Railway stations want help for travellers who arrive with bags and don't know their platform: elderly people, visitors and parents with children. They need a luggage-carrying guide robot: a wheeled indoor robot that shows and speaks directions on a touch screen, leads the traveller at walking pace, and carries the bags on two open levels.

It works all day among crowds, on hard floors, ramps and open platforms. It must stop before it runs into a person, must never drive off a platform edge, and must withstand spilt drinks and people who lean on it. Staff must be able to stop it by hand and to push it away when its battery is flat.

The maker assembles service robots in small lots. It has a general workshop and the usual suppliers of castings, extrusions, mouldings, machined and sheet parts, prints, electronics, rubber and finishes.

| Need | Target or limit |
|---|---|
| Volume | 60 a year |
| Overall width, length, height | at most 570, 770, 1,450 mm |
| Turning on the spot | within a 900 mm circle |
| Mass, empty | at most 90 kg |
| Lower level | 20 kg; bag 380 wide, 420 long, 250 high; at most 600 mm above the floor |
| Upper level | 10 kg; bag 380 × 350 mm; at most 900 mm above the floor |
| Person leaning on the upper loading edge | 300 N, no visible lasting bend |
| Sideways push at the upper level, empty | 100 N without tipping |
| Speed on the level | at least 1.1 m/s |
| Stop from full speed, level | within 0.8 m |
| Ramp, loaded | start on 5°, hold without power |
| Sill, from rest, loaded | 5 mm |
| Drop to be detected | 150 mm |
| Running time | 8 h a charge |
| Screen | at least 12 inch |

**Design reasoning**

**What the station asks of the wheels**

I budget 75 kg for the empty robot, but size the drives for 81 kg, or 111 kg with 30 kg of bags. Starting up a 5° ramp at 0.5 m/s² takes 95 N for the slope, 55 N for acceleration and about 19 N for rolling: 169 N, or 6.8 N m at each of two 160 mm wheels.

**Decisions**

1. **Drive wheels at mid-length.** Two driven wheels steer by their speed difference, with a castor near each corner. The corners, bumpers included, then sweep a 781 mm circle. Driving at the rear castors' line would save two castors, but the front corners would sweep about 1,200 mm.

2. **Rockers, not springs.** With six wheels, a 5° ramp's foot leaves a gap of 245 × 232 / 477 × tan 5° = 10 mm under the drive wheels, so a rigid chassis loses its grip. A spring set for the empty robot's estimated 129 N a wheel passes 2 × 129 × 0.6 = 155 N, too little for the loaded start. So on each side a rocker carries the drive wheel 130 mm ahead of its pivot and a rear castor behind it.
   - The loaded centre of mass lies an estimated 107 mm ahead of the pivot, a moment of 117 N m. That puts 117 / 0.349 = 335 N on the front castors and 754 N on the pivot. The rocker passes 128/258 of this to the drive wheels, about 190 N each.
   - Tyres at friction 0.6 then pass about 228 N, or about 200 N in a hard pull: acting 53 mm below the pivot, 193 N takes 193 × 53 / 258 = 40 N off their load. That load grows with the luggage.
   - A swing of 4.5° gives 14 mm at the wheel, measured against the line of the castors. Rubber buffers end it.

3. **75 mm castors.** At the front castors a 5 mm sill asks 335 × 0.576 = 193 N of the drive; with 50 mm castors it would ask 251 N, more than the tyres pass. At the rear ones, which the pull loads to about 415 N, it asks 415 × 0.576 = 239 N, so there the robot needs a run-up.

4. **Drives in line across the base.** A 200 W servo motor and 20:1 planetary gearbox give 0.64 × 20 × 0.9 = 11.5 N m, and 34 N m peak, against 6.8. The gearbox is rated at 44 N m. At 3,000 rpm the robot does 1.26 m/s. Brakes and encoders sit on the motor tails, and the two drives leave 12 mm between their screw heads. The hub is dished over its bearing housing, so the tread's middle lies between two 6805 bearings and the gearbox shaft carries only torque. Once the wheel is off, four screws release a drive downward.

5. **A frame that leaves a slot for sight.** Two 270° scanners on opposite corners see all round through a slot 52 mm high. Pillars at the corners in front of them would cast shadows, so seven posts stand behind or beside grey walls. They join a 5 mm steel floor to a 4 mm aluminium middle plate. I prefer screwed plates to a welded frame, which would need machining afterwards to line up the pivot blocks.

6. **People and platform edges.** A safety controller picks the scanner field from measured speed: 1,250 mm at full speed, where the stop takes 0.126 + 1.26² / (2 × 1.5) = 0.655 m. Four laser sensors look 19° down from 280 mm height, meet the floor at 860 mm and trip at 1,200 mm, a drop of 110 mm. Slopes are limited to 0.8 m/s and reverse to 0.3. Hollow safety edges back this up at docking speed.

7. **A tower on two uprights.** The 30 mm aluminium profiles run through the top plate to the middle plate. A 300 N lean plus the shelf's bag puts about 72 N m on each; over the 168 mm between the plates that is about 430 N. The shelf is 2.5 mm steel with a hem under its loading edge, on tapered 4 mm arms that run on beside the hem. If they stopped short of it, the lean would bend the sheet at the upstands' ends: 150 N a side, on a lever of 35.5 mm and a width of 22 mm, gives 232 N/mm², and the steel yields at 235. From the arms' ends the lever is 7.5 mm and the stress 49 N/mm². A bridge carries the roof scanner on the uprights, so the plastic shell holds none of it.

8. **Luggage behind the screen.** The deck rises 3° to the rear, so bags settle against the tower. Water runs to a foam dam at the low end and off both sides.

9. **Energy.** A 25.2 V, 40 Ah pack holds 1,008 Wh, or 8.06 h at 125 W. It sits low and slides out to the rear. A standby battery and key switch release the brakes when it is flat.

**How sixty a year are made**

- Floor, plates, walls, shelf and brackets: laser-cut and mostly folded sheet. Sheets too thin to tap get clinch nuts.
- Carriers, pivot blocks and scanner mount: milled aluminium. One carrier shape, tapped from both faces, serves both sides.
- Axles, bearing housings, hubs and round posts: turned. Tyres: urethane moulded onto the hubs.
- Uprights and frame posts: sawn profile, tapped in the core.
- Base covers: 3 mm ABS formed warm over a buck. Deck cover and tower shell: vacuum-formed, with draft. Injection tools for such large covers don't suit this volume.
- Side stop's cup: printed in nylon powder.
- Bought: motors, gearboxes, brakes, encoders, castors, bearings, buffers, safety edges, battery, 13.3 inch monitor, sensors and cased electronics.

**Leads that must move, and leads that must not show**

Motor, brake and encoder leads to the motor driver hang in arches that take up the rockers' swing. Leads cross the slot behind its walls and climb inside the tower. The round lead holes in floor, middle plate and top plate have grommets. The head's plugs are reached through a rear hatch.

**Order of assembly**

1. Join the floor halves with the tunnel; fit the flat posts before the rockers cover their screws.
2. Thread blocks and rockers on the pivot shaft, screw them under the floor, then add arms and castors.
3. Fit motor driver, battery tray, corner posts, slot walls with scanners, and the middle plate with stop posts and buffers.
4. Fit sensors, service panel and electronics, then the top plate.
5. Lift in the bench-built drives, then fit their wheels.
6. Fit bumpers, battery and base covers.
7. Fit roof bridge, screen, back panel, shell, mast and hatch.
8. Fit deck and shelf.

For service, the computer and boards are reached with the deck and its front rail off. The battery comes out once the lower rear cover and its keeper are off.

**Check against the brief**

| Target | Verdict |
|---|---|
| 60 a year | met by the processes chosen |
| Size | met: 513 mm over bumper and stop button, 692 long, 1,313 high |
| Turning circle | met: 781 mm |
| Mass | met on estimate: 75 kg, 81 in the load sums; to be weighed; the shelf arms' reach to the hem takes 0.5 of the 9 kg left, and longer base, larger pack and new sensors must stay within the rest |
| Lower level | met: 426 mm between upstands, 473 long, 255 clear at worst, under the shelf arms' feet, floor at most 520 high; 20 kg to be proof-loaded |
| Upper level | met: 431 mm between upstands, 402 long, 808 high; 10 kg to be proof-loaded |
| 300 N lean | to be tested: about 5 mm sag estimated, 3.3 from the uprights, 0.6 from the arms and 1.1 from the hem; the hem, with a section modulus of 342 mm³, sees 300 × 380 / (4 × 342) = 83 N/mm², against a yield of 235; a lean at one end puts 300 × 0.393 = 118 N m on one arm, whose 4 mm foot and slot nuts are still to be worked out, and made stronger if they yield |
| 100 N sideways | to be tested: 130 N estimated with the castors turned inward |
| Speed | met: 1.26 m/s |
| Stop | 0.655 m calculated; to be tested |
| Ramp | start: 169 N needed, or 169 × 120 / 111 = 183 N with the 9 kg left used up, about 200 N of grip, so the start too wants the rear castors further back; hold: 95 N needed, then 103, about 200 N through the tyres; both to be tested when wet |
| Sill | missed from rest at the rear castors: 239 N needed, about 200 N of grip; hardly any margin at the front ones; crossing with a run-up is to be tested; the rear castors must go further back, in a longer base that keeps within 770 mm and the 900 mm circle |
| Drop | missed at the sides: no sensor looks down there, so a turn on the spot close beside an edge can put a castor over it; floor sensors must be added there, their places and their aim for such turns worked out, and the turns tested; ahead and behind, 110 mm by geometry |
| Running time | missed: 8.06 h on paper with the pack fully drained, so no reserve; the 125 W leaves out the drives, as the control rail alone takes up to 6 × 21 = 126 W, and rolling at full speed 19 × 1.26 = 24 W more; an aged pack will fall short; a larger pack must go in: aged to 80% and with a tenth kept in reserve, it takes 8 × 125 / (0.8 × 0.9) = 1,389 Wh, 8 × 150 / 0.72 = 1,667 Wh with the drives always at full speed, and more for their losses, ramps and the new sensors; its room between the castor arms and below the slot is to be worked out, and the running time tested with it |
| Screen | met: 13.3 inch |
| Spilt drinks | not shown: a spill on the shelf can run down the back panel into its open vent slots at 600 mm; they must get a hood, then a spill test |
| Stop by hand | met: stop buttons 1,085 and 391 mm up, both on the left |
| Push away, battery flat | brakes released for 24 × 1.2 / 14 = 2 h on paper; the push that turns the motors through their gearboxes is to be worked out and measured |

**Weak spots**

- Pushed back at the screen, the empty robot lifts its nose at about 96 N m / 0.92 m = 104 N. The buffers then carry it, but with the rear castors turned forward and kept from rolling, it tips right over at no more than (96 + 795 × 0.076) / 0.974 = 161 N, which a leaning person can reach. This stays open until the rear castors are further back and the push is worked out anew and tested.
- Losing power in reverse with both bags far back brakes at an estimated 2.1 m/s², just over the 2.0 that lifts the nose. From 0.3 m/s that stop lasts 0.3 / 2.1 = 0.14 s, too short to tip the robot right over. Rear castors further back, as the sill asks, make it harder to tip over in both cases but also give the brakes more grip, so both are to be tested with them in place.
- The safety edges give only 6 mm, so above 0.05 m/s protection rests on the scanners. They look over a fallen child, so there the need to stop before a person is missed. Each end also needs a low safety scanner; its field, and an opening for it below the slot, are to be worked out.

The model you get next is still without the longer base with its rear castors further back, the larger pack, the floor sensors at the sides, the low scanners and the hood over the vent slots. It must not be released before all of them are in.

design.py (build123d, millimetres) builds the pieces and their assembly, and ends with product, the parts list, where each made piece names the folder of its shop programs. Its other words: bodies: what moves as one, the first standing still; joins: how the copies of a body hold; joints: a tree, each at 0 in the pose drawn; stops: copies that meet at the end of a range; couples: gears, screws, belts and cables; rolls: how it runs on the floor; cables: drawn only; order: each copy with the way it comes from, and how far; show: about six seconds of the product at work; along: threaded on before the wire is fixed; carries: the load of its use; yearly: how many are made in a year; spec: the ratings, loads, sizes and flows of such a product; drives: what moves each axis; tools: tool points with their payload. Part 1 of 4:

FILE: design.py
"""Luggage-carrying guide robot: a differential-drive base with a screen tower and two open luggage levels.

The screen looks to -y and the robot's own left side is +x. Slot, bumper and drives are the same when turned half round,
so they share their pieces. The front castors are rigid; on each side a rocker shares the rest of the weight between
the drive wheel and the rear castor. The rockers' pivot lies behind the middle of the deck, so luggage holds the nose down.
"""

import functools
import math

from build123d import *


# ---------------------------------------------------------------- plan and levels
WIDTH, LENGTH, CORNER = 480, 670, 60
BOW, BOW_ANGLE = 1500, 6.5  # front and rear are bowed on this radius, through this angle to each side
COVER_T, COVER_GAP = 3, 0.5
BUMPER_Z, FLOOR_Z, LEDGE_Z, SLOT_TOP, BASE_Z = 47, 80, 228, 280, 480
FLOOR_T, PLATE_T, THIN, THICK = 5, 4, 2, 3  # plates and folded sheet, bent on a radius of one thickness
MIDDLE_Z, TOP_Z = SLOT_TOP + PLATE_T, 456  # upper faces of the middle and top plates
COVER_SEAM = 257  # the rear covers begin here
PITCH = {3: 0.5, 4: 0.7, 5: 0.8, 6: 1, 8: 1.25, 12: 1.75}
CLEAR = {3: 3.4, 4: 4.5, 5: 5.5, 6: 6.6, 8: 9}
CLINCH = {4: 5.4, 5: 6.4, 6: 8.7}  # holes for self-clinching nuts
LEAD_IN = 0.5


def pair(x, y):
    return [(x, y), (-x, y)]


def grid(x, y, centre=(0, 0)):
    return [(centre[0] + i * x, centre[1] + j * y) for j in (-1, 1) for i in (-1, 1)]


def circle(d, count, start=45, step=None):
    return [(d / 2 * math.cos(a), d / 2 * math.sin(a)) for k in range(count) for a in [math.radians(start + k * (step or 360 / count))]]


def turned(points):
    """The points, and their twins on the other half of the chassis."""
    return [*points, *((-x, -y) for x, y in points)]


def tan(degrees):
    return math.tan(math.radians(degrees))


# ---------------------------------------------------------------- drives
WHEEL_D, WHEEL_W, WHEEL_X, TREAD = 160, 45, 180, 7  # WHEEL_X: the inner face
AXLE_Z, RATIO = WHEEL_D / 2, 20
WEB_X, WEB_T, RIM_T, WHEEL_PILOT = 218, 6, 6, 22
WHEEL_HOLES, RIM_GROOVES, RIM_GROOVE = circle(34, 6, 0), (8, 18), (4, 0.8)
CARRIER_X, CARRIER_T, CARRIER_BORE = 174, 34, 66  # CARRIER_X: the outer face
CARRIER_NECK, CARRIER_FOOT, CARRIER_TOP, CARRIER_SLOPE = 40, -12, 48, (26, 56)  # about the axle
CARRIER_KNEE, BED_END = 80, 103  # behind the castor arm's bed, the carrier's tail runs on under the floor to the pivot
HOUSING_HOLES, GEARBOX_HOLES, MOTOR_HOLES, BRAKE_HOLES = circle(78, 4, 30, 40), circle(52, 4), circle(70, 4), circle(46, 2, 0)
HOUSING_FLANGE, HOUSING_L, GEARBOX_SEAT = 7, 36, 30  # the last: the gearbox screws' heads bear here
BEARING_BORE, BEARING_D, BEARING_W, BEARING_X = 25, 37, 7, (190, 203)  # 6805
SEAT_D, JOURNAL_D, BEARING_PLAY = BEARING_D + 0.02, BEARING_BORE + 0.01, 0.1  # G7 and k5; the shoulder is so much narrower than the spacer
CLIP_T, CLIP_GROOVE = 1.2, 23.9  # DIN 471, 25 mm
FLANGE_D, FLANGE_T, SHAFT_D, KEY_W, KEY_L = 42, 7, 14, 5, 20  # DIN 6885 key
GEARBOX_X, GEARBOX_L, GEARBOX_D, GEARBOX_PILOT = 183, 62, 60, 40
MOTOR_X, MOTOR_L, MOTOR_PILOT, MOTOR_FLANGE, BRAKE_L, ENCODER_L = GEARBOX_X - GEARBOX_L, 68, 50, 8, 26, 18  # 60 mm servo flange
PLUG_SEAT, ENCODER_PLUG = 29, 7  # sockets stand so far off the axis; an encoder has one to each side: one for the motor driver, one for the safety relay
KEY_X = (MOTOR_X + 18, GEARBOX_X + 21)
TAIL_D, TAIL_FLAT, TAIL_PILOT, HUB_D, HUB_INSET = 8, 3.5, 30, 26, 4  # the motor's rear shaft is a D, and brake and encoder stand on pilots
PIVOT_Y, PIVOT_Z, PIVOT_D, PIVOT_BOSS, ROCK = 130, 53, 20, 16, 4.5  # the rock is 14 mm at the drive wheel, against the castors; a 5 degree ramp asks 10.3
BUSH_D, BUSH_L, BUSH_FLANGE, END_PLAY, WASHER_D = 23, 16.5, 1.5, 0.2, 28
ROCKER_X, PIVOT_END = CARRIER_X - CARRIER_T / 2, CARRIER_X + BUSH_FLANGE + END_PLAY
BLOCK_W, BLOCK_L, BLOCK_H, BLOCK_SCREWS, SET_SCREW_L = 36, 62, 38, (-21, 21), 6
BLOCK_SEAT, BLOCK_BORE, BLOCK_THREAD, PIVOT_THREAD, LINK_THREAD = FLOOR_Z - FLOOR_T - PIVOT_Z, PIVOT_D + 0.02, 18, 16, 20
BLOCK_X = CARRIER_X - CARRIER_T - BUSH_FLANGE - END_PLAY - BLOCK_W / 2
BLOCK_HOLES = [p for y in BLOCK_SCREWS for p in pair(BLOCK_X, PIVOT_Y + y)]
LINK_T, LINK_X, LINK_PAD, LINK_SCREWS = 12, (124, 164), 64, (68, 93)  # the arm from carrier to rear castor
BUFFER_D, BUFFER_TIP, BUFFER_H, STOP_THREAD = 25, 21, 15, 14
ARM_BUFFER, DRIVE_BUFFER = (sum(LINK_X) / 2, 225), (156, 8)  # one hangs over the rear castor, between its screws, and one over the drive

# ---------------------------------------------------------------- castors and lower frame
CASTOR_X, CASTOR_Y, CASTOR_H, CASTOR_D, CASTOR_W, TRAIL = 130, 245, 100, 75, 25, 26
CASTOR_SWING = (125, -100, -70, -25)
REAR_CASTOR_Y, CASTOR_ROOM, ROCKER_SLOT = 232, 114, (137, 111)  # the rockers and their castors move in these openings of the floor
CASTOR_HOLES, SEAT_HOLES, SEAT_SPAN, SEAT_W = grid(23, 23), grid(20, 58), 43, 64
FLOOR_INSET, FLOOR_EDGE, WHEEL_BAY = 1, 45, (172, 92)
TUNNEL_L, TUNNEL_H, TUNNEL_HOLES = 260, 50, [(x, -64) for x in (-95, 0, 95)]
POST_D, CORNER_POST = 20, (185, -270)
WALL_X, WALL_Y, WALL_END, WALL_WING, WALL_FLANGE = 185, 270, 150, 33, 20
WALL_SEAM, WALL_GAP = 130, 1.5  # beside each scanner, the end wall meets its wing
WING_FOOT, WING_NUTS = 15, [(-34, 9), (-15, 9)]
BAR_W, BAR_T, BAR_Y = 40, 15, (-135, 180)
BAR_X = WALL_X - THIN - BAR_T / 2
BAR_PLACES = [(BAR_X, BAR_Y[0]), (-BAR_X, -BAR_Y[1])]
PIVOT_POST = (BAR_X, -BAR_Y[0])  # so that each side has a post beside its pivot
POSTS = [*turned([CORNER_POST, *BAR_PLACES]), PIVOT_POST]
WALL_HOLES = grid(14, 13, (0, (LEDGE_Z + SLOT_TOP) / 2))
END_WALL_HOLES, SIDE_WALL_HOLES = pair(100, -258), [(176, -90), (176, 90)]
LEDGE_OPENING = (170, 250)
SCANNER_AT, SCANNER_W, SCANNER_HEAD, SCANNER_HOLES = (-198, -279), 50, 43, circle(55, 4, 0)
SCANNER_PLUGS = [(0, -13), (0, 0), (0, 13)]  # Ethernet, the protective field's outputs, and the inputs that choose the field
BATTERY, BATTERY_Y, STRAP_HOLES, STRAP_W = (150, 200, 138), 184, pair(92, 150), 30  # it slides out to the rear under the ledge
HANDLE, HANDLE_Z, KEEPER, KEEPER_HOLES = (110, 36, 14), 62, (80, 32, 30), pair(25, 20)
KEEPER_Y = BATTERY_Y + BATTERY[1] / 2 + 0.5
STRAP_SPAN, STRAP_TOE, TRAY_LIP, PAD_T, PAD_GAP = BATTERY[0] + 2, 10, 20, 6, 4  # the foam pad is squeezed by a third
CLIFF_AT, CLIFF_DIP, CLIFF_TOE = (147, 292), 19, 8  # each floor sensor's lens lies in the slot's ceiling, and looks so many degrees down and outward
CLIFF, CLIFF_LENS, CLIFF_PLUG_Z = (12, 17, 32), (10, 6), 14  # its case; the lens's diameter, and height over the case's foot
CLIFF_HOLES = [(13.5, CLIFF[2] / 2 - CLIFF_LENS[1] + z) for z in (-12.7, 12.7)]  # about the lens; the 25.4 mm pitch of miniature optical sensors
CLIFF_FOOT, CLIFF_FEET, CLIFF_NOTCH = (20, 25, 55), [(-4, 31), (-4, 48)], (24, 21, 50)  # a width, and from and to along the beam
END_LEADS, SIDE_LEAD = [(0, -298), (96, 296)], (198, -131)  # where the safety edges' leads pass the floor
BUMPER_JOINT, BUMPER_PROUD, RIBBON_T, BUMPER_GAP, LEAD_Z = 140, 11, 2, 2, 57
EDGE_T, EDGE_BLEND = BUMPER_PROUD + FLOOR_INSET, 3
EDGE_WALL, EDGE_RIM = 1.5, 2  # the bumper is a hollow profile
TAB_W, TAB_L, TAB_HOLE, END_TABS, SIDE_TAB = (14, 24, 30), 27, 19, (-160, -245), 115  # widths: at the bow, the ends' legs and the sides
STAY_D, STAY_L, STAY_X = 15, 20, 50  # sleeves that back the middle of the end bumpers
LUG_W, LUG_L, LUG_HOLE, LUG_X, LOWER_LUG_Y, UPPER_LUG_Y, BOND = 24, 20, 12, 80, -139, (-160, -10, 140), 0.1
TONGUE, TONGUE_LAP, TONGUE_Z = (30, 90, 3), 8, 170
SKIRT_H, BACKING_LUG_Y = 40, 215  # what backs the lower cover beside and behind the wheels

# ---------------------------------------------------------------- upper band
SENSOR_Z, WINDOW, SONAR_X, SONAR_D = 385, (136, 48, 12), 105, 18
SENSOR_WALL, SENSOR_FEET, DEPTH_HOLES = -298, pair(50, -282), pair(47.5, 0)
SIDE_STOP, SIDE_STOP_CUP, SIDE_STOP_HOLES, LAMP_DROP = (224, 391), 54, grid(25, 49), 37
STOP_HEAD, SIDE_STOP_HEAD = 40, 30  # the side stop's crown stands 6 proud of the cover and 5 inside the bumper, with 12 all round for the fingers
PANEL_DEPTH = 36  # every panel device reaches so far behind its panel
CUP_DEPTH, CUP_FEET, PANEL_HOLE = 14, [(194, SIDE_STOP[0] + d) for d in (-21, 21)], 22.3  # IEC 60947 panel hole
PANEL_Y, PANEL_Z, PANEL_FEET = 324, 350, pair(50, 308)  # rear service panel
SWITCH_X, CHARGE_X, RESET_X, RELEASE_X, FAN_X, FAN_HOLES = -95, -59, -23, 13, 75, grid(25, 25)
FAN_T, GUARD_T = 25, 1.5
CABLE_WAY, CABLE_WAY_Y, BOARD_BAY = (240, 50), 225, (320, -122)  # computer, boards and fuses are reached with the deck off
GROMMET_AT, GROMMET_BORE, LEAD_BORE, EDGE_BORE, GROMMET_WALL = pair(138, -212), 36, 8, 4, 2
PROFILE, UPPER_POSTS, REAR_POSTS = 30, pair(200, 30), pair(188, 295)
DECK_TILT, DECK_RISE, DECK_DRAFT, DECK_EDGE = 3, 9, 5, 7
DECK_W, DECK_FROM, DECK_TO, UPSTAND, MAT_T = 430, 68, 476, 43, 2
SLEEVE_D, GASKET_T, GASKET_GAP, LIGHT_BORE = 8, 3, 2, 12  # the tray's sleeves let its foam gaskets be squeezed by a third
SEAL, SEAL_GAP = (WIDTH - 2, 18, 6), 4  # a foam dam at the deck's low end sheds water over both sides
DECK_HOLES, RAIL_L, RAIL_FLANGE = [*pair(190, 102), *pair(190, 452)], 400, 26  # along the slope
FRONT_RAIL, REAR_RAIL, RAIL_FEET = -97, 282, pair(170, -111)

# ---------------------------------------------------------------- tower
TOWER_BACK, EAR_Y, EAR_Z, EAR_R, ROOF_Z, ROOF_CORNER = -185, -120, 1046, 25, 1195, 90
TOWER_DRAFT = 1.5  # the sides open toward the rear so that the shell leaves its mould
BEZEL, BEZEL_Z, BEZEL_T, BEZEL_PROUD, BEZEL_EDGE = (390, 284, 40), 974, 22, 4, 5
BEZEL_BACK = -LENGTH / 2 - BEZEL_PROUD + BEZEL_T
SHELL_GAP, SHELL_ADJUST = 1.5, 2  # round bezel and camera; the shell's screws slide so far up and down
SCREEN, SCREEN_Z, LIGHT, LIGHT_Z, EYE, EYE_Z = (294, 166), 988, (105, 10), 869, (34, 17), 800
MONITOR, VESA, BEZEL_HOLES, EYE_HOLES = (318, 194, 18), grid(50, 50), grid(174, 112), pair(16, 0)  # VESA 100
MONITOR_PLUGS, LIGHT_BOARD, LIGHT_HOLES, LIGHT_POCKET = pair(12, -70), (134, 16), pair(61, 0), 11
TOP_STOP = (-218, 1085)
UPRIGHT_X, UPRIGHT_Y, UPRIGHT_TOP = 200, TOWER_BACK - THIN - PROFILE / 2, 1050
ANGLE_L, ANGLE_HOLE, SCREEN_BOLTS, BACK_BOLTS, SHELL_LUG_Z = 36, 23, (830, 1020), (600, 1000), (560, 720, 960)
HATCH, HATCH_Z, HATCH_OPENING, HATCH_HOLES = (400, 108, 10), 1108, (360, 84, 10), grid(191, 34)  # a hand reaches the plugs of the head through it
SPEAKER_AT, SPEAKER_HOLES = pair(52, HATCH_Z), pair(30, 0)
BOX, BOX_AT, BOX_HOLES = (70, 50, 25), (-60, 1005), pair(25, 0)  # the roof scanner's interface box
SHELF_Z, SHELF_W, SHELF_END, SHELF_UPSTAND = 803, 436, 220, (-124, 172)
SHELF_T, SHELF_CORNER, HEM_W, HEM_R, HEM_LEG = 2.5, 15, 376, 2, 25  # an open hem lies under the shelf's loading edge, between the arms' ends
ARM_ROOT, ARM_TIP, ARM_END, ARM_T = 53, 20, 200, 4
ARM_BOLTS, SHELF_HOLES = (763, 793), [p for y in (-150, -75, 5, 85, 165) for p in pair(202, y)]
MAST_Y, ROOF_PLATE, ROOF_PLATE_Y, ROOF_PLATE_Z = -186, (150, 150, 6), -200, ROOF_Z + 1
SPACER_L, ROOF_BOLTS, ROOF_LEADS = 15, [*pair(64, -228), *pair(64, -142)], [(0, MAST_Y - 14), (0, MAST_Y + 18)]
COLLAR_D, COLLAR_T, MOUNT_W, MOUNT_R, MOUNT_H, MOUNT_SEAT = 96, 10, 114, 40, 49, 29
MOUNT_Z = ROOF_PLATE_Z + ROOF_PLATE[2] + COLLAR_T
MOUNT_HOLES, MOUNT_POCKET, MOUNT_HEADS, DOWELS = circle(84, 4), (66, 23), 4.5, pair(44.45, 0)  # the scanner's own dowel pitch
DOWEL_HOLE = 3.98  # for 4 m6
LIDAR_D, LIDAR_H, LIDAR_BAND, ROOF_EYE_Z, ANTENNA_AT = 103.3, 72, (20, 60), 16, (-56, -260)
GLAND_D, GLAND_L, GLAND_Z, NOTCH_W, NOTCH_H, STUD_D = 12, 12, 12, 16, 10, 12  # the scanner's own lead leaves at its rear, and comes back in under the mount

# ---------------------------------------------------------------- electrics: size, place and sockets of each unit
SOCKET_H, FOOT_T, FOOT_REACH, STANDOFF, BOARD_T = 8, 4, 10, 10, 1.6


def row(names, pitch, y=0, x=0):
    names = names.split()
    return {name: (x + (k - (len(names) - 1) / 2) * pitch, y) for k, name in enumerate(names)}


LEAD_X = {"motor": MOTOR_X - MOTOR_L + 22, "brake": MOTOR_X - MOTOR_L - BRAKE_L / 2, "encoder": MOTOR_X - MOTOR_L - BRAKE_L - ENCODER_L / 2}
UNITS = {
    "Motor driver": ((194, 86, 40), Pos(0, -150, FLOOR_Z), row("plus minus logic release halt bus", 24, -20) | {f"{k} {side}": (s * x, 28) for k, x in LEAD_X.items() for side, s in (("left", 1), ("right", -1))}),
    "Computer": ((180, 110, 55), Pos(0, 130, MIDDLE_Z), row("power net screen roof depth eye sound bus io safety", 18, -42)),
    "Router": ((96, 44, 60), Pos(-81, 25, MIDDLE_Z), row("front lidar aerial power computer rear", 16)),
    "Safety relay": ((100, 76, 60), Pos(83, 13, MIDDLE_Z), row("floor2 field1 select1 halt front floor1", 17, -27) | row("coil power speed2 speed1 top edge1", 17, -9)
                     | row("edge2 release link rear side", 17, 9) | row("floor3 charger reset field2 select2 floor4", 17, 27)),
    "Inertial unit": ((26, 30, 14), Pos(0, 25, MIDDLE_Z) * Rot(0, 0, 90), row("data", 0)),
    "Contactor": ((64, 44, 56), Pos(-198, -90, MIDDLE_Z) * Rot(0, 0, 90), row("out in", 36, 10) | row("coil tap", 36, -10)),
    "Main fuse": ((60, 26, 24), Pos(-205, 200, MIDDLE_Z) * Rot(0, 0, 90), row("in out", 38)),
    "Control fuse": ((36, 22, 24), Pos(-200, 92, MIDDLE_Z) * Rot(0, 0, 90), row("out in", 20)),
    "Minus bar": ((64, 20, 20), Pos(-142, 125, MIDDLE_Z) * Rot(0, 0, 90), row("board driver battery", 22)),
    "Release battery": ((90, 44, 60), Pos(137, 115, MIDDLE_Z) * Rot(0, 0, 90), row("charge out", 50)),
}
BOARDS = {
    "Power board": ((150, 110), Pos(-77, -62, MIDDLE_Z + STANDOFF), row("return in", 5, -46, -56) | row("computer driver relay standby", 24, -46, 16) | row("router screen", 24, 46, -44) | row("fan lamp io", 22, 46, 26)),
    "Sensor board": ((130, 80), Pos(85, -70, MIDDLE_Z + STANDOFF), row("usb sonar2 sonar1 light", 18, -32) | row("power imu", 42, 32, -21)),
}
BATTERY_POSTS = {"plus": (-55, 124), "minus": (-55, 110), "charge": (-55, 96)}  # on its rear face


def board_holes(name):
    w, l = BOARDS[name][0]
    return grid(w / 2 - 5, l / 2 - 5)


def unit_holes(name):
    w, l, _ = UNITS[name][0]
    return grid(w / 2 + FOOT_REACH, l / 2 - 20) if name == "Computer" else pair(w / 2 + FOOT_REACH, 0)


def unit_feet(*names):
    return [p for name in names for p in seen(UNITS[name][1], unit_holes(name))]


def seen(place, points):
    """Where points of a placed piece lie in plan."""
    return [tuple((place * Pos(p)).position)[:2] for p in points]


# ---------------------------------------------------------------- sketches and features that many pieces share

def arcs(points, radii):
    """Lines through the points, with a tangent arc of the given radius at each corner."""
    points, edges = [Vector(p) for p in points], []
    here = points[0]
    for a, b, c, r in zip(points, points[1:], points[2:], radii):
        u, v = (b - a).normalized(), (c - b).normalized()
        reach = r * tan(u.get_angle(v) / 2)
        edges += [Edge.make_line(here, b - u * reach), Edge.make_tangent_arc(b - u * reach, u, b + v * reach)]
        here = b + v * reach
    return [*edges, Edge.make_line(here, points[-1])]


def strip(points, t, radii=None):
    """The section of a folded sheet. It lies to the left of the points; radii are inside radii, one thickness if left out."""
    points = [Vector(p) for p in points]
    ways = [(b - a).normalized() for a, b in zip(points, points[1:])]
    normals = [Vector(-w.Y, w.X) for w in [ways[0], *ways, ways[-1]]]
    other = [p + (m + n) * (t / (1 + m.dot(n))) for p, m, n in zip(points, normals, normals[1:])]
    left = [u.cross(v).Z > 0 for u, v in zip(ways, ways[1:])]
    radii = radii or [t] * len(left)
    near, far = arcs(points, [r + t * k for r, k in zip(radii, left)]), arcs(other, [r + t * (not k) for r, k in zip(radii, left)])
    return Face(Wire([*near, *far, Edge.make_line(points[0], other[0]), Edge.make_line(points[-1], other[-1])]))


def hat(inner, height, foot, t):
    """A top-hat section on y = 0, by its inside half width and inside height."""
    return strip([(-foot, 0), (-inner, 0), (-inner, height), (inner, height), (inner, 0), (foot, 0)], t)


def nose(inset, end):
    """The corner points of the base's outline, round the front from y = end to y = end."""
    x, y = WIDTH / 2 - inset, BOW - LENGTH / 2 - (BOW - inset) / math.cos(math.radians(BOW_ANGLE))
    return [(-x, end), (-x, y + x * tan(BOW_ANGLE)), (0, y), (x, y + x * tan(BOW_ANGLE)), (x, end)]


def nose_radii(inset):
    return [CORNER - inset, BOW - inset, CORNER - inset]


def half_plan(inset, end):
    points = nose(inset, end)
    return Face(Wire([*arcs(points, nose_radii(inset)), Edge.make_line(points[-1], points[0])]))


def plan(inset):
    with BuildSketch() as outline:
        add(half_plan(inset, 0))
        mirror(about=Plane.XZ)
    return outline.sketch


def band(inset, t, end):
    return strip(nose(inset, end), t, nose_radii(inset + t))


def on_bow(x, inset):
    """A place on the front of the outline, with +y pointing inward."""
    angle = math.asin(x / (BOW - inset))
    return Pos(x, BOW - LENGTH / 2 - (BOW - inset) * math.cos(angle)) * Rot(0, 0, math.degrees(angle))


def on_side(side, y, inset):
    return Pos(side * (WIDTH / 2 - inset), y) * Rot(0, 0, 90 * side)


def on_flat(side, inset):
    """The middle of the short flat between bow and corner."""
    return on_bow(side * (BOW - inset) * math.sin(math.radians(BOW_ANGLE)), inset) * Pos(side * 8.5, 0)


def top(z):
    return Plane.XY.offset(z)


def under(z):
    return Plane(origin=(0, 0, z), x_dir=(1, 0, 0), z_dir=(0, 0, -1))


def front(y):
    return Plane.XZ.offset(-y)


def side(x):
    return Plane.YZ.offset(x)


def drill(d, points, plane, depth):
    with Locations(plane), Locations(*points):
        Hole(d / 2, depth)


def tap(d, points, plane, depth):
    """A blind thread, with three pitches of core hole under it."""
    drill(d, points, plane, depth)
    drill(round(d - PITCH[d] + 0.01, 1), points, plane, depth + 3 * PITCH[d])


def cut_out(size, points, plane, depth):
    """Openings of (width, height, corner radius); without a radius, round-ended slots."""
    with BuildSketch(plane) as opening, Locations(*points):
        RectangleRounded(*size) if len(size) == 3 else SlotOverall(max(size), min(size), rotation=90 * (size[1] > size[0]))
    extrude(opening.sketch, amount=-depth, mode=Mode.SUBTRACT)


def block(x, y, z, mode=Mode.ADD):
    """A box between limits."""
    with Locations((sum(x) / 2, sum(y) / 2, sum(z) / 2)):
        Box(abs(x[1] - x[0]), abs(y[1] - y[0]), abs(z[1] - z[0]), mode=mode)


def boss(d, z0, z1, points=((0, 0),), mode=Mode.ADD):
    with Locations(top((z0 + z1) / 2)), Locations(*points):
        Cylinder(d / 2, abs(z1 - z0), mode=mode)


def pad(size, z0, z1, centre=(0, 0)):
    with BuildSketch(top(z0)) as outline, Locations(centre):
        RectangleRounded(*size)
    extrude(outline.sketch, amount=z1 - z0)


def spin(profile):
    """Revolves (radius, z) corners about z."""
    revolve(Plane.XZ * Face(Wire.make_polygon(profile)), Axis.Z)


def fold(section, plane, start, end):
    """Extrudes a section along the plane's normal."""
    extrude(plane.offset(start) * section, amount=end - start, dir=plane.z_dir)


def socket(*places):
    """A keyed socket with its plug in it."""
    with Locations(*places):
        block((-6, 6), (-4.5, 4.5), (0, 5))
        block((-5, 5), (-3.5, 3.5), (5, SOCKET_H))
        block((-1, 1), (3.5, 4.5), (5, SOCKET_H - 1))


# ---------------------------------------------------------------- places that two pieces share
HALVES = [Location(), Rot(0, 0, 180)]
END_TAB_PLACES = [p for s in (1, -1) for p in (on_flat(s, FLOOR_INSET), *(on_side(s, y, FLOOR_INSET) for y in END_TABS))]
SIDE_TAB_PLACES = [on_side(1, y, FLOOR_INSET) for y in (-SIDE_TAB, SIDE_TAB)]
LUG_INSET = COVER_T + BOND
END_LUGS = [on_bow(x, LUG_INSET) for x in (LUG_X, -LUG_X)]
LOWER_LUGS = [*END_LUGS, *(on_side(s, LOWER_LUG_Y, LUG_INSET) for s in (1, -1)), *(HALVES[1] * p for p in END_LUGS)]
UPPER_LUGS = [*(on_side(s, y, LUG_INSET) for y in UPPER_LUG_Y for s in (1, -1)), *(HALVES[1] * p for p in END_LUGS)]
BACKING_LUGS = [on_side(s, BACKING_LUG_Y, LUG_INSET) for s in (1, -1)]
STAYS = [tuple(on_bow(x, FLOOR_INSET + THICK + 0.2 + STAY_D / 2).position)[:2] for x in (STAY_X, -STAY_X)]
END_WALL_NUTS, SIDE_WALL_NUTS = [(x, y + WALL_Y) for x, y in END_WALL_HOLES], [(x - WALL_X, y) for x, y in SIDE_WALL_HOLES]
WING = Pos(-WALL_END, -WALL_Y, LEDGE_Z) * Rot(0, 0, -45)
LEDGE_HOLES = turned(END_WALL_HOLES + SIDE_WALL_HOLES + seen(WING, WING_NUTS))
ANGLE_FEET = pair(UPRIGHT_X, UPRIGHT_Y - PROFILE / 2 - ANGLE_HOLE)
BRIDGE_RISE = ROOF_PLATE_Z - SPACER_L - THICK - UPRIGHT_TOP
DECK = Pos(0, TOWER_BACK, BASE_Z + DECK_RISE) * Rot(DECK_TILT, 0, 0)
SHELL = Pos(0, EAR_Y, BASE_Z) * Rot(90, 0, 0)
SHELL_LUG_X = WIDTH / 2 - LUG_INSET - THIN * tan(TOWER_DRAFT)
FRONT_CASTORS, REAR_CASTORS = pair(CASTOR_X, -CASTOR_Y), pair(-CASTOR_X, REAR_CASTOR_Y)
CLIFFS = [half * Pos(s * CLIFF_AT[0], -CLIFF_AT[1]) * Rot(0, 0, s * CLIFF_TOE) for half in HALVES for s in (1, -1)]
CLIFF_FACE = Pos(0, 0, -PLATE_T) * Rot(CLIFF_DIP, 0, 0)
CLIFF_SCREWS = [p for place in CLIFFS for p in seen(place, CLIFF_FEET)]


def buffer_z(face, y):
    """Where the tip of a buffer at y hangs, if the rocker's face at that height is to meet it at the end of its swing."""
    return PIVOT_Z + (face - PIVOT_Z) / math.cos(math.radians(ROCK)) + (abs(y - PIVOT_Y) + BUFFER_TIP / 2) * tan(ROCK)


ARM_BUFFER_Z, DRIVE_BUFFER_Z = buffer_z(CASTOR_H + LINK_T, ARM_BUFFER[1]), buffer_z(AXLE_Z + CARRIER_TOP, DRIVE_BUFFER[1])
STOP_POST_L, DRIVE_STOP_L = SLOT_TOP - ARM_BUFFER_Z - BUFFER_H, SLOT_TOP - DRIVE_BUFFER_Z - BUFFER_H
STOP_POSTS = pair(*ARM_BUFFER) + pair(*DRIVE_BUFFER)


def holes_of(places, reach):
    return [p for place in places for p in seen(place, [(0, reach)])]


def around(centres, points):
    return [(x + u, y + v) for x, y in centres for u, v in points]


# ---------------------------------------------------------------- chassis

def floor_half(way):
    """What the floor's front half (-1) and rear half (1) share; the motors hang between them."""
    face, here = top(FLOOR_T), lambda points: [p for p in points if p[1] * way > 0]
    extrude(HALVES[way > 0] * half_plan(FLOOR_INSET, -FLOOR_EDGE), amount=FLOOR_T, dir=(0, 0, 1))
    cut_out((WIDTH - 2 * WHEEL_BAY[0] + 20, 2 * WHEEL_BAY[1], 6), pair(WIDTH / 2 + 10, 0), face, FLOOR_T)
    drill(5, here(turned(TUNNEL_HOLES + holes_of(END_TAB_PLACES, TAB_HOLE) + STAYS)), face, FLOOR_T)
    drill(CLEAR[5], here(turned(holes_of(SIDE_TAB_PLACES, TAB_HOLE))), face, FLOOR_T)
    drill(CLEAR[4], here(holes_of(LOWER_LUGS + BACKING_LUGS, LUG_HOLE)), face, FLOOR_T)
    drill(CLEAR[8], here(POSTS), face, FLOOR_T)
    drill(LEAD_BORE + 2 * GROMMET_WALL, here(END_LEADS + turned([SIDE_LEAD])), face, FLOOR_T)


def make_floor_plate():
    face = top(FLOOR_T)
    with BuildPart() as plate:
        floor_half(-1)
        drill(2 * SEAT_SPAN - 2, FRONT_CASTORS, face, FLOOR_T)
        drill(5, around(FRONT_CASTORS, SEAT_HOLES) + unit_feet("Motor driver"), face, FLOOR_T)
    return plate.part


def make_rear_floor_plate():
    face, (x, y) = top(FLOOR_T), ROCKER_SLOT
    with BuildPart() as plate:
        floor_half(1)
        cut_out((2 * (ROCKER_X - x) + 4, 2 * y, 3), pair(ROCKER_X + 2, 0), face, FLOOR_T)
        drill(CASTOR_ROOM, around(REAR_CASTORS, [(0, 2)]), face, FLOOR_T)  # a castor moves back as it rises
        drill(CLEAR[6], BLOCK_HOLES, face, FLOOR_T)
        drill(5, STRAP_HOLES, face, FLOOR_T)
        drill(CLEAR[5], around([(0, KEEPER_Y)], KEEPER_HOLES), face, FLOOR_T)
    return plate.part


def make_tunnel():
    """Ties the floor's halves together over the motors."""
    with BuildPart() as tunnel:
        fold(hat(FLOOR_EDGE + 1, TUNNEL_H, 75, THICK), Plane.YZ, -TUNNEL_L / 2, TUNNEL_L / 2)
        cut_out((2 * LEAD_X["motor"] + 40, 40, 10), [(0, 0)], top(TUNNEL_H + THICK), THICK)
        drill(CLEAR[5], turned(TUNNEL_HOLES), top(THICK), THICK)
    return tunnel.part


def make_castor_seat():
    rise = CASTOR_H - FLOOR_Z
    with BuildPart() as seat:
        fold(hat(SEAT_SPAN, rise, 66, THICK), Plane.YZ, -SEAT_W / 2, SEAT_W / 2)
        drill(CLEAR[6], CASTOR_HOLES, top(rise + THICK), THICK)
        drill(CLEAR[5], SEAT_HOLES, top(THICK), THICK)
    return seat.part


def post(d, length, thread, depth):
    r, c = d / 2, LEAD_IN
    with BuildPart() as rod:
        spin([(0, 0), (r - c, 0), (r, c), (r, length - c), (r - c, length), (0, length)])
        for end in (under(0), top(length)):
            tap(thread, [(0, 0)], end, depth)
    return rod.part


def make_corner_post():
    return post(POST_D, SLOT_TOP - FLOOR_Z, 8, 20)


def make_wall_post():
    length = SLOT_TOP - FLOOR_Z
    with BuildPart() as bar:
        block((-BAR_T / 2, BAR_T / 2), (-BAR_W / 2, BAR_W / 2), (0, length))
        for end in (under(0), top(length)):
            tap(8, [(0, 0)], end, 20)
        drill(4, around([(0, -FLOOR_Z)], WALL_HOLES), side(BAR_T / 2), BAR_T)
    return bar.part


def make_ledge():
    """The floor of the scanner slot; the two scanners hang in it."""
    x, y = LEDGE_OPENING
    with BuildPart() as ledge:
        with BuildSketch():
            add(plan(COVER_T + COVER_GAP))
            Polygon(*turned([(-x + 22, -y), (x, -y), (x, y - 22)]), align=None, mode=Mode.SUBTRACT)
            with Locations(*turned(BAR_PLACES), PIVOT_POST, (BAR_X, PIVOT_POST[1] + BAR_W / 2)):
                Rectangle(BAR_T + 1, BAR_W + 1, mode=Mode.SUBTRACT)
        extrude(amount=THIN)
        drill(POST_D + 1, turned([CORNER_POST]), top(THIN), THIN)
        drill(SCANNER_HEAD + 1, turned([SCANNER_AT]), top(THIN), THIN)
        drill(CLEAR[3], turned(around([SCANNER_AT], SCANNER_HOLES)), top(THIN), THIN)
        drill(CLEAR[4], LEDGE_HOLES, top(THIN), THIN)
    return ledge.part


def make_end_wall():
    """Closes the slot at front and rear."""
    height, end = SLOT_TOP - LEDGE_Z, CORNER_POST[0] - POST_D / 2 - 1
    with BuildPart() as wall:
        fold(strip([(WALL_FLANGE, height), (0, height), (0, 0), (WALL_FLANGE, 0)], THIN), Plane.YZ, -WALL_SEAM, end)
        block((CLIFF_AT[0] - CLIFF_FOOT[0], end), (0, WALL_FLANGE), (height - 6, height), Mode.SUBTRACT)  # clear of the floor sensor's screws
        drill(CLINCH[4], END_WALL_NUTS, top(height), height)
    return wall.part


def make_wall_wing():
    """Carries the end wall on, and turns in behind the scanner; the origin is at its bend."""
    long, short = (WALL_WING - THIN) * math.sqrt(2), (WALL_END - WALL_SEAM - WALL_GAP) / math.sqrt(2)
    with BuildPart() as wing:
        fold(strip([(-long, 0), (0, 0), (short, short)], THIN), Plane.XY, 0, SLOT_TOP - LEDGE_Z)
        block((-long, -4), (0, THIN), (0, 6), Mode.SUBTRACT)  # bend relief
        fold(strip([(0, 6), (0, 0), (WING_FOOT, 0)], THIN), Plane.YZ, -long, -7)
        drill(CLINCH[4], WING_NUTS, top(THIN), THIN)
    return wing.part


def make_side_wall():
    height, flange = SLOT_TOP - LEDGE_Z, (BAR_Y[0] + 30, PIVOT_POST[1] - 30)
    with BuildPart() as wall:
        block((-THIN, 0), (CORNER_POST[1] + POST_D / 2 + 1, WALL_Y - WALL_WING), (0, height))
        block((-THIN, 0), (flange[0] - 3, flange[1] + 3), (0, 6), Mode.SUBTRACT)  # bend reliefs
        fold(strip([(LEDGE_OPENING[0] - WALL_X, 0), (0, 0), (0, 6)], THIN), Plane.XZ, -flange[1], -flange[0])
        drill(CLEAR[4], around([(y, -LEDGE_Z) for y in BAR_Y], WALL_HOLES), side(0), THIN)
        drill(CLINCH[4], SIDE_WALL_NUTS, top(THIN), THIN)
    return wall.part


def make_battery_tray():
    """Its lips guide the battery in from the rear, and take its push forward and sideways."""
    (x, y), (wide, long) = STRAP_HOLES[0], (size / 2 + 0.5 + THIN for size in BATTERY[:2])
    with BuildPart() as tray:
        fold(strip([(-long, TRAY_LIP), (-long, 0), (BATTERY[1] / 2 - 2, 0)], THIN), Plane.YZ, 2 * THIN - wide, wide - 2 * THIN)
        for start, end in ((-90, -56), (-10, 90)):
            fold(strip([(-wide, TRAY_LIP), (-wide, 0), (wide, 0), (wide, TRAY_LIP)], THIN), Plane.XZ, -end, -start)
        pad((2 * (x + STRAP_TOE), STRAP_W, 3), 0, THIN, (0, y - BATTERY_Y))
        drill(CLEAR[5], pair(x, y - BATTERY_Y), top(THIN), THIN)
    return tray.part


def make_battery_keeper():
    """Stands behind the battery."""
    width, foot, height = KEEPER
    with BuildPart() as keeper:
        fold(strip([(0, height), (0, 0), (foot, 0)], THICK), Plane.YZ, -width / 2, width / 2)
        drill(CLINCH[5], KEEPER_HOLES, top(THICK), THICK)
    return keeper.part


def make_battery_strap():
    x = STRAP_HOLES[0][0]
    with BuildPart() as strap:
        fold(hat(STRAP_SPAN / 2, BATTERY[2] + PAD_GAP, x + STRAP_TOE, THICK), Plane.XZ, -STRAP_W / 2, STRAP_W / 2)
        drill(CLEAR[5], pair(x, 0), top(THICK), THICK)
    return strap.part


def mat(width, length, t):
    with BuildPart() as rubber:
        pad((width, length, min(length / 6, 12)), 0, t)
    return rubber.part


def make_battery_pad():
    return mat(BATTERY[0] - 20, STRAP_W, PAD_T)


def make_middle_plate():
    """The ceiling of the scanner slot, and the tray of the electrics."""
    face, (width, behind, ahead) = top(PLATE_T), CLIFF_NOTCH
    with BuildPart() as plate:
        extrude(plan(COVER_T + COVER_GAP), amount=PLATE_T, dir=(0, 0, 1))
        cut_out((*CABLE_WAY, 8), [(0, CABLE_WAY_Y)], face, PLATE_T)
        for place in CLIFFS:  # each floor sensor stands in a notch that is open to the edge, so nothing lies before its lens
            cut_out((width, behind + ahead, 2), [(0, (behind - ahead) / 2)], Plane(place).offset(PLATE_T), PLATE_T)
        drill(GROMMET_BORE + 2 * GROMMET_WALL, GROMMET_AT, face, PLATE_T)
        drill(CLEAR[8], POSTS + UPPER_POSTS + REAR_POSTS + pair(UPRIGHT_X, UPRIGHT_Y), face, PLATE_T)
        drill(CLEAR[6], STOP_POSTS, face, PLATE_T)
        drill(CLEAR[4], turned(END_WALL_HOLES), face, PLATE_T)
        drill(4, SENSOR_FEET + PANEL_FEET + CUP_FEET + CLIFF_SCREWS + unit_feet(*list(UNITS)[1:]), face, PLATE_T)
        drill(3, [p for name in BOARDS for p in seen(BOARDS[name][1], board_holes(name))], face, PLATE_T)
    return plate.part


def make_top_plate():
    face, (width, start), end = top(PLATE_T), BOARD_BAY, CABLE_WAY_Y + CABLE_WAY[1] / 2
    with BuildPart() as plate:
        extrude(plan(COVER_T + COVER_GAP), amount=PLATE_T, dir=(0, 0, 1))
        cut_out((width, end - start, 12), [(0, (start + end) / 2)], face, PLATE_T)
        cut_out((PROFILE + 0.6, PROFILE + 0.6, 0.5), pair(UPRIGHT_X, UPRIGHT_Y), face, PLATE_T)
        drill(GROMMET_BORE + 2 * GROMMET_WALL, GROMMET_AT, face, PLATE_T)
        drill(CLEAR[8], UPPER_POSTS + REAR_POSTS, face, PLATE_T)
        drill(CLEAR[4], holes_of(UPPER_LUGS, LUG_HOLE), face, PLATE_T)
        drill(4, RAIL_FEET, face, PLATE_T)
        drill(CLINCH[6], ANGLE_FEET, face, PLATE_T)
    return plate.part


def profile_outline():
    """30 x 30 aluminium profile with four 8 mm slots."""
    edge = PROFILE / 2
    half = [(edge - 1, edge), (4.1, edge), (4.1, 12.8), (8.25, 12.8), (8.25, 10.3), (4, 6)]
    face = half + [(-x, y) for x, y in half[::-1]]
    return turned(face + [(-y, x) for x, y in face])


def profile(length):
    with BuildPart() as bar:
        with BuildSketch():
            Polygon(*profile_outline(), align=None)
            Circle(3.4, mode=Mode.SUBTRACT)
        extrude(amount=length)
        for end in (under(0), top(length)):
            drill(8, [(0, 0)], end, 20)
    return bar.part


def make_frame_post():
    return profile(TOP_Z - PLATE_T - MIDDLE_Z)


def make_upright():
    return profile(UPRIGHT_TOP - MIDDLE_Z)


def make_upright_angle():
    with BuildPart() as angle:
        fold(strip([(-ANGLE_L, 0), (0, 0), (0, ANGLE_L)], THICK), Plane.YZ, -PROFILE / 2, PROFILE / 2)
        drill(CLEAR[6], [(0, -ANGLE_HOLE)], top(THICK), THICK)
        drill(CLEAR[6], [(0, ANGLE_HOLE)], front(-THICK), THICK)
    return angle.part


# ---------------------------------------------------------------- drive: round pieces lie along z, which is the axle

PIVOT_ON_CARRIER = (PIVOT_Y, PIVOT_Z - AXLE_Z)


def carrier_outline():
    low, tail, bed = PIVOT_ON_CARRIER[1] - PIVOT_BOSS, PIVOT_ON_CARRIER[1] + PIVOT_BOSS, CASTOR_H - AXLE_Z
    radii = {(-CARRIER_NECK, CARRIER_FOOT): 0, (CARRIER_NECK, CARRIER_FOOT): 10, (CARRIER_KNEE, low): 10, (PIVOT_Y, low): 0, (PIVOT_Y, tail): 0, (BED_END, tail): 6.5,
             (BED_END, bed): 0, (CARRIER_SLOPE[1], bed): 6.5, (CARRIER_SLOPE[0], CARRIER_TOP): 20, (-CARRIER_NECK, CARRIER_TOP): 28}
    with BuildSketch() as outline:
        Polygon(*radii, align=None)
        for corner, radius in radii.items():
            if radius:
                fillet(outline.vertices().sort_by_distance((*corner, 0))[0], radius)
        with Locations(PIVOT_ON_CARRIER):
            Circle(PIVOT_BOSS)
    return outline.sketch


def make_carrier():
    """The rocker's body, tapped from both faces to serve either side. Its seat is open below, so the drive drops out with four screws undone."""
    bed = Plane(origin=(0, CASTOR_H - AXLE_Z, -CARRIER_T / 2), x_dir=(1, 0, 0), z_dir=(0, 1, 0))
    with BuildPart() as carrier:
        extrude(carrier_outline(), amount=CARRIER_T, dir=(0, 0, -1))
        for face, way in ((top(0), 1), (under(-CARRIER_T), -1)):
            for d, (x, y) in ((CARRIER_BORE, (0, 0)), (BUSH_D, PIVOT_ON_CARRIER)):
                with Locations(face), Locations((x, way * y)):
                    CounterSinkHole(d / 2, d / 2 + LEAD_IN, CARRIER_T, 90)
            tap(5, [(x, way * y) for x, y in HOUSING_HOLES], face, 12)
        tap(8, [(y, 0) for y in LINK_SCREWS], bed, LINK_THREAD)
    return carrier.part


def make_castor_arm():
    """From the carrier to the rear castor."""
    (inner, outer), x, y, half = LINK_X, CASTOR_X, REAR_CASTOR_Y, LINK_PAD / 2
    start, end, root = CARRIER_SLOPE[1] + 3, BED_END, CARRIER_X - CARRIER_T
    with BuildPart() as arm:
        with BuildSketch() as outline:
            Polygon((root, start), (CARRIER_X, start), (CARRIER_X, end), (outer, end + 8), (outer, y + half), (x - half, y + half), (x - half, y - half),
                    (inner, y - LINK_PAD), (inner, end + 16), (root, end - 16), align=None)
            fillet(outline.vertices(), 5)
        extrude(amount=LINK_T)
        drill(CLEAR[8], [(ROCKER_X, at) for at in LINK_SCREWS], top(LINK_T), LINK_T)
        drill(CLEAR[6], around([(x, y)], CASTOR_HOLES), top(LINK_T), LINK_T)
    return arm.part


def make_pivot_shaft():
    """Runs across the robot through both rockers, and so takes the overhang of both wheels."""
    return post(PIVOT_D, 2 * PIVOT_END, 6, PIVOT_THREAD)


def make_pivot_block():
    """Holds the pivot shaft under the floor."""
    with BuildPart() as pillow:
        block((-BLOCK_W / 2, BLOCK_W / 2), (-BLOCK_L / 2, BLOCK_L / 2), (BLOCK_SEAT - BLOCK_H, BLOCK_SEAT))
        for way in (1, -1):
            with Locations(Plane(origin=(way * BLOCK_W / 2, 0, 0), z_dir=(way, 0, 0))):
                CounterSinkHole(BLOCK_BORE / 2, BLOCK_BORE / 2 + LEAD_IN, BLOCK_W, 90)
        tap(6, [(0, y) for y in BLOCK_SCREWS], top(BLOCK_SEAT), BLOCK_THREAD)
        drill(6, [(0, 0)], under(BLOCK_SEAT - BLOCK_H), BLOCK_H - BLOCK_SEAT)
    return pillow.part


def make_pivot_washer():
    return ring(WASHER_D, CLEAR[6], THICK)


def make_bearing_housing():
    """Both wheel bearings slide in, one to each side of a shoulder."""
    face, c, seat, spigot = GEARBOX_X - CARRIER_X, LEAD_IN, SEAT_D / 2, CARRIER_BORE / 2 - 0.02
    inner, outer, pilot, room = BEARING_X[0] + BEARING_W + BEARING_PLAY - CARRIER_X, BEARING_X[1] - CARRIER_X, GEARBOX_PILOT / 2 + 0.01, GEARBOX_D / 2 + 0.5
    with BuildPart() as housing:
        spin([(room, -4), (spigot - c, -4), (spigot, c - 4), (spigot, 0), (45, 0), (45, HOUSING_FLANGE), (34, HOUSING_FLANGE), (34, HOUSING_L - c), (34 - c, HOUSING_L),
              (seat + c, HOUSING_L), (seat, HOUSING_L - c), (seat, outer), (17, outer), (17, inner), (seat, inner), (seat, face + 4 + c), (seat + c, face + 4),
              (pilot, face + 4), (pilot, face + c), (pilot + c, face), (room, face)])
        drill(CLEAR[5], HOUSING_HOLES, top(HOUSING_FLANGE), HOUSING_FLANGE)
        drill(CLEAR[5], GEARBOX_HOLES, top(HOUSING_L), HOUSING_L - face)
        drill(9.5, GEARBOX_HOLES, top(HOUSING_L), HOUSING_L - GEARBOX_SEAT)
    return housing.part


def make_axle():
    """Hollow and keyed to the gearbox shaft."""
    r, c, bore, start, clip = JOURNAL_D / 2, LEAD_IN, SHAFT_D / 2 + 0.01, GEARBOX_X + 3.5 - WEB_X, BEARING_X[0] - WEB_X
    shoulder, pilot = BEARING_X[1] + BEARING_W - WEB_X, WHEEL_PILOT / 2 - 0.02
    with BuildPart() as axle:
        spin([(bore + c, start), (r - c, start), (r, start + c), (r, clip - 1.3), (CLIP_GROOVE / 2, clip - 1.3), (CLIP_GROOVE / 2, clip), (r, clip), (r, shoulder), (14, shoulder),
              (14, -FLANGE_T), (FLANGE_D / 2, -FLANGE_T), (FLANGE_D / 2, 0), (pilot, 0), (pilot, 5 - c), (pilot - c, 5), (bore, 5), (bore, start + c)])
        block((0, 9.3), (-KEY_W / 2, KEY_W / 2), (start, 5), Mode.SUBTRACT)
        drill(4, WHEEL_HOLES, top(0), FLANGE_T)
    return axle.part


def rim_key(z):
    """A ring of tyre that lies in a groove of the rim."""
    (width, depth), rim = RIM_GROOVE, WHEEL_D - 2 * TREAD
    return Pos(0, 0, z) * ring(rim, rim - 2 * depth, width)


def make_wheel_hub():
    rim, web, c, bore = WHEEL_D / 2 - TREAD, WEB_X - WHEEL_X, LEAD_IN, WHEEL_PILOT / 2
    with BuildPart() as hub:
        spin([(rim - RIM_T + c, 0), (rim, 0), (rim, WHEEL_W), (rim - RIM_T, WHEEL_W), (rim - RIM_T - 1, web + WEB_T), (bore, web + WEB_T), (bore, web + c), (bore + c, web),
              (rim - RIM_T - 2, web), (rim - RIM_T, web - 2), (rim - RIM_T, c)])
        for z in RIM_GROOVES:
            add(rim_key(z), mode=Mode.SUBTRACT)
        drill(CLEAR[4], WHEEL_HOLES, top(web + WEB_T), WEB_T)
    return hub.part


def make_tyre():
    with BuildPart() as tyre:
        boss(WHEEL_D, 0, WHEEL_W)
        fillet(tyre.edges().filter_by(GeomType.CIRCLE), 5)
        boss(WHEEL_D - 2 * TREAD, 0, WHEEL_W, mode=Mode.SUBTRACT)
        for z in RIM_GROOVES:
            add(rim_key(z))
    return tyre.part


def make_hub_cap():
    with BuildPart() as cap:
        boss(FLANGE_D + 4, 0, THIN)
        drill(CLEAR[4], WHEEL_HOLES, top(THIN), THIN)
    return cap.part


def make_stop_post():
    return post(POST_D, STOP_POST_L, 6, STOP_THREAD)


def make_drive_stop_post():
    return post(POST_D, DRIVE_STOP_L, 6, STOP_THREAD)


def ring(d, bore, height):
    with BuildPart() as tube:
        boss(d, 0, height)
        drill(bore, [(0, 0)], top(height), height)
    return tube.part


# ---------------------------------------------------------------- bumper

def bumper_tabs(places, widths, t):
    """Tabs that rise from a carrier and fold in under the floor."""
    for place, width in zip(places, widths):
        fold(strip([(TAB_L, TAB_Z), (0, TAB_Z), (0, TAB_Z - 2 * t - 1)], t), Plane(place * Plane.YZ.location), -width / 2, width / 2)
    drill(CLEAR[5], holes_of(places, TAB_HOLE), top(TAB_Z), t)


TAB_Z = FLOOR_Z - FLOOR_T - BUMPER_Z
BUMPER_END, BUMPER_SIDE = -BUMPER_JOINT - BUMPER_GAP / 2, BUMPER_JOINT - BUMPER_GAP / 2

def make_end_carrier():
    with BuildPart() as carrier:
        fold(band(FLOOR_INSET, THICK, BUMPER_END), Plane.XY, 0, TAB_Z - 2 * THICK - 1)
        bumper_tabs(END_TAB_PLACES, [TAB_W[0], TAB_W[1], TAB_W[1]] * 2, THICK)
        drill(EDGE_BORE + 2 * GROMMET_WALL, [(0, LEAD_Z - BUMPER_Z)], front(-LENGTH / 2), 6)
    return carrier.part


def make_side_carrier():
    x = WIDTH / 2 - FLOOR_INSET
    with BuildPart() as carrier:
        block((x - PLATE_T, x), (-BUMPER_SIDE, BUMPER_SIDE), (0, TAB_Z - 2 * PLATE_T - 1))
        block((x - PLATE_T, x), (2 - WHEEL_BAY[1], WHEEL_BAY[1] - 2), (0, FLOOR_Z - BUMPER_Z - 1))
        bumper_tabs(SIDE_TAB_PLACES, [TAB_W[2]] * 2, PLATE_T)
        drill(EDGE_BORE + 2 * GROMMET_WALL, [(SIDE_LEAD[1], LEAD_Z - BUMPER_Z)], side(x), PLATE_T)
    return carrier.part


def make_wheel_guard():
    """Spans the wheel bay behind the lower cover, and keeps that off the wheel."""
    x, end, bend = WIDTH / 2 - COVER_T - COVER_GAP, SIDE_TAB + 11, 2 * THICK + 1
    with BuildPart() as guard:
        block((x - THICK, x), (-end, end), (bend, SKIRT_H))
        block((x - THICK, x), (-WHEEL_BAY[1] - 4, WHEEL_BAY[1] + 4), (1, bend))
        for y in (-SIDE_TAB, SIDE_TAB):
            fold(strip([(x - TAB_L, 0), (x, 0), (x, bend)], THICK), Plane.XZ, y - 11, y + 11)
        drill(CLINCH[5], holes_of(SIDE_TAB_PLACES, TAB_HOLE), top(THICK), THICK)
    return guard.part


# ---------------------------------------------------------------- covers

def lug(lean):
    """Bonded inside a cover by its back."""
    with BuildPart() as angle:
        fold(strip([(LUG_L * tan(lean), LUG_L), (0, 0), (LUG_L, 0)], THIN), Plane.YZ, -LUG_W / 2, LUG_W / 2)
        drill(CLINCH[4], [(0, LUG_HOLE)], top(THIN), THIN)
    return angle.part


def make_cover_lug():
    return lug(0)


def make_shell_lug():
    return lug(TOWER_DRAFT)


def make_cover_tongue():
    """Bonded into each rear end of the lower front cover."""
    with BuildPart() as tongue:
        pad(TONGUE, 0, COVER_T)
    return tongue.part


def make_lower_front_cover():
    with BuildPart() as cover:
        fold(band(0, COVER_T, COVER_SEAM), Plane.XY, 0, LEDGE_Z - FLOOR_Z)
    return cover.part


def make_lower_rear_cover():
    with BuildPart() as cover:
        fold(band(0, COVER_T, -COVER_SEAM - COVER_GAP), Plane.XY, 0, LEDGE_Z - FLOOR_Z)
    return cover.part


def bow_plane(x, z, inset=-1):
    """Looks out of the bow at x, square to it."""
    return Plane(on_bow(x, inset) * Pos(0, 0, z) * Plane.XZ.location)


def make_upper_front_cover():
    y, z = SIDE_STOP[0], SIDE_STOP[1] - SLOT_TOP
    with BuildPart() as cover:
        fold(band(0, COVER_T, COVER_SEAM), Plane.XY, 0, BASE_Z - SLOT_TOP - COVER_GAP)
        cut_out(WINDOW, [(0, 0)], bow_plane(0, SENSOR_Z - SLOT_TOP), 10)
        for x in (-SONAR_X, SONAR_X):
            drill(SONAR_D + 5, [(0, 0)], bow_plane(x, SENSOR_Z - SLOT_TOP), 10)
        drill(SIDE_STOP_CUP, [(y, z)], side(WIDTH / 2), COVER_T)
        drill(CLEAR[3], around([(y, z)], SIDE_STOP_HOLES), side(WIDTH / 2), COVER_T)
        drill(5.5, [(y, z - LAMP_DROP)], side(WIDTH / 2), COVER_T)
    return cover.part


def make_upper_rear_cover():
    """With the window of the service panel and the fan's slots."""
    z = PANEL_Z - SLOT_TOP
    with BuildPart() as cover:
        fold(band(0, COVER_T, -COVER_SEAM - COVER_GAP), Plane.XY, 0, BASE_Z - SLOT_TOP - COVER_GAP)
        cut_out((RELEASE_X - SWITCH_X + 42, 52, 10), [(0, 0)], bow_plane(-(SWITCH_X + RELEASE_X) / 2, z), 10)
        for k in range(-3, 4):
            cut_out((4, 54), [(0, 0)], bow_plane(-FAN_X + 8 * k, z), 10)
    return cover.part


def make_sensor_pane():
    half, inset = WINDOW[0] / 2 + 8, LUG_INSET
    nose_y = BOW - LENGTH / 2 - (BOW - inset) / math.cos(math.asin((half - 4) / BOW))
    rise = half * math.tan(math.asin((half - 4) / BOW))
    with BuildPart() as pane:
        fold(strip([(-half, nose_y + rise), (0, nose_y), (half, nose_y + rise)], THIN, [BOW - inset - THIN]), Plane.XY, -WINDOW[1] / 2 - 8, WINDOW[1] / 2 + 8)
    return pane.part


def deck_body(inset, below=20):
    """The solid that the deck cover wraps: drafted sides and a top that rises to the rear."""
    with BuildPart() as body:
        loft([top(z) * Rot(0, 0, 180) * half_plan(inset + z * tan(DECK_DRAFT), -TOWER_BACK + 10) for z in (-below, 50)], ruled=True)
        split(bisect_by=Plane(Pos(0, 0, -BASE_Z) * DECK).offset(-inset), keep=Keep.BOTTOM)
        fillet(body.faces().sort_by(Axis.Z)[-1].edges(), DECK_EDGE - inset)
    return body.part


def make_deck_cover():
    with BuildPart() as cover:
        add(deck_body(0))
        add(deck_body(COVER_T, 22), mode=Mode.SUBTRACT)
        block((-WIDTH, WIDTH), (TOWER_BACK + SEAL_GAP, LENGTH), (0, 100), Mode.INTERSECT)
        drill(SLEEVE_D + 1, DECK_HOLES, Plane(Pos(0, 0, -BASE_Z) * DECK), COVER_T + 1)
    return cover.part


def make_deck_seal():
    return mat(*SEAL)


def tower_outline(inset, z):
    """The tower from the front; it runs on below the base to keep the rounding of its lower corners out of the shell."""
    with BuildSketch(top(z)) as outline:
        with Locations(Pos(0, ROOF_Z - BASE_Z - BOW) * Rot(0, 0, -90)):
            Circle(BOW - inset)
        with Locations((0, inset - ROOF_CORNER)):
            Rectangle(WIDTH + 2 * (EAR_Y - TOWER_BACK) * tan(TOWER_DRAFT) - 2 * inset, BOW, align=(Align.CENTER, Align.MIN), mode=Mode.INTERSECT)
        fillet(outline.vertices(), ROOF_CORNER - inset)
    return outline.sketch.face()


def tower_body(inset, behind=10):
    """z = 0 is the rim at the ears, and +z looks to the front."""
    depth = LENGTH / 2 + EAR_Y
    with BuildPart() as body:
        loft([tower_outline(inset + z * tan(TOWER_DRAFT), z) for z in (-behind, depth + 15)], ruled=True)
        with Locations((0, 300, depth - BOW)):
            Cylinder(BOW - inset, 1200, rotation=(90, 0, 0), mode=Mode.INTERSECT)
        fillet(body.faces().sort_by(Axis.Z)[-1].edges(), CORNER - inset)
    return body.part


def shell_side(way, lean):
    """A plane on the shell's side, at its lower rear corner; x runs up the edge on the left side, down it on the right."""
    return Plane(Pos(way * WIDTH / 2, 0, EAR_Y - TOWER_BACK) * Rot(0, way * lean, 0) * Plane(origin=(0, 0, 0), x_dir=(0, way, 0), z_dir=(way, 0, 0)).location)


SHELL_ROOF = Plane(origin=(0, ROOF_Z - BASE_Z, EAR_Y), x_dir=(1, 0, 0), z_dir=(0, 1, 0))
ROOF_HOLES = [(13, ROOF_BOLTS), (24, ROOF_LEADS), (16, [ANTENNA_AT])]  # the plugs pass these
BEZEL_WINDOW = (BEZEL[0] + 2 * SHELL_GAP, BEZEL[1] + 2 * SHELL_GAP, BEZEL[2] + SHELL_GAP)
STOP_ON_SHELL = (TOP_STOP[1] - BASE_Z, TOWER_BACK - TOP_STOP[0])
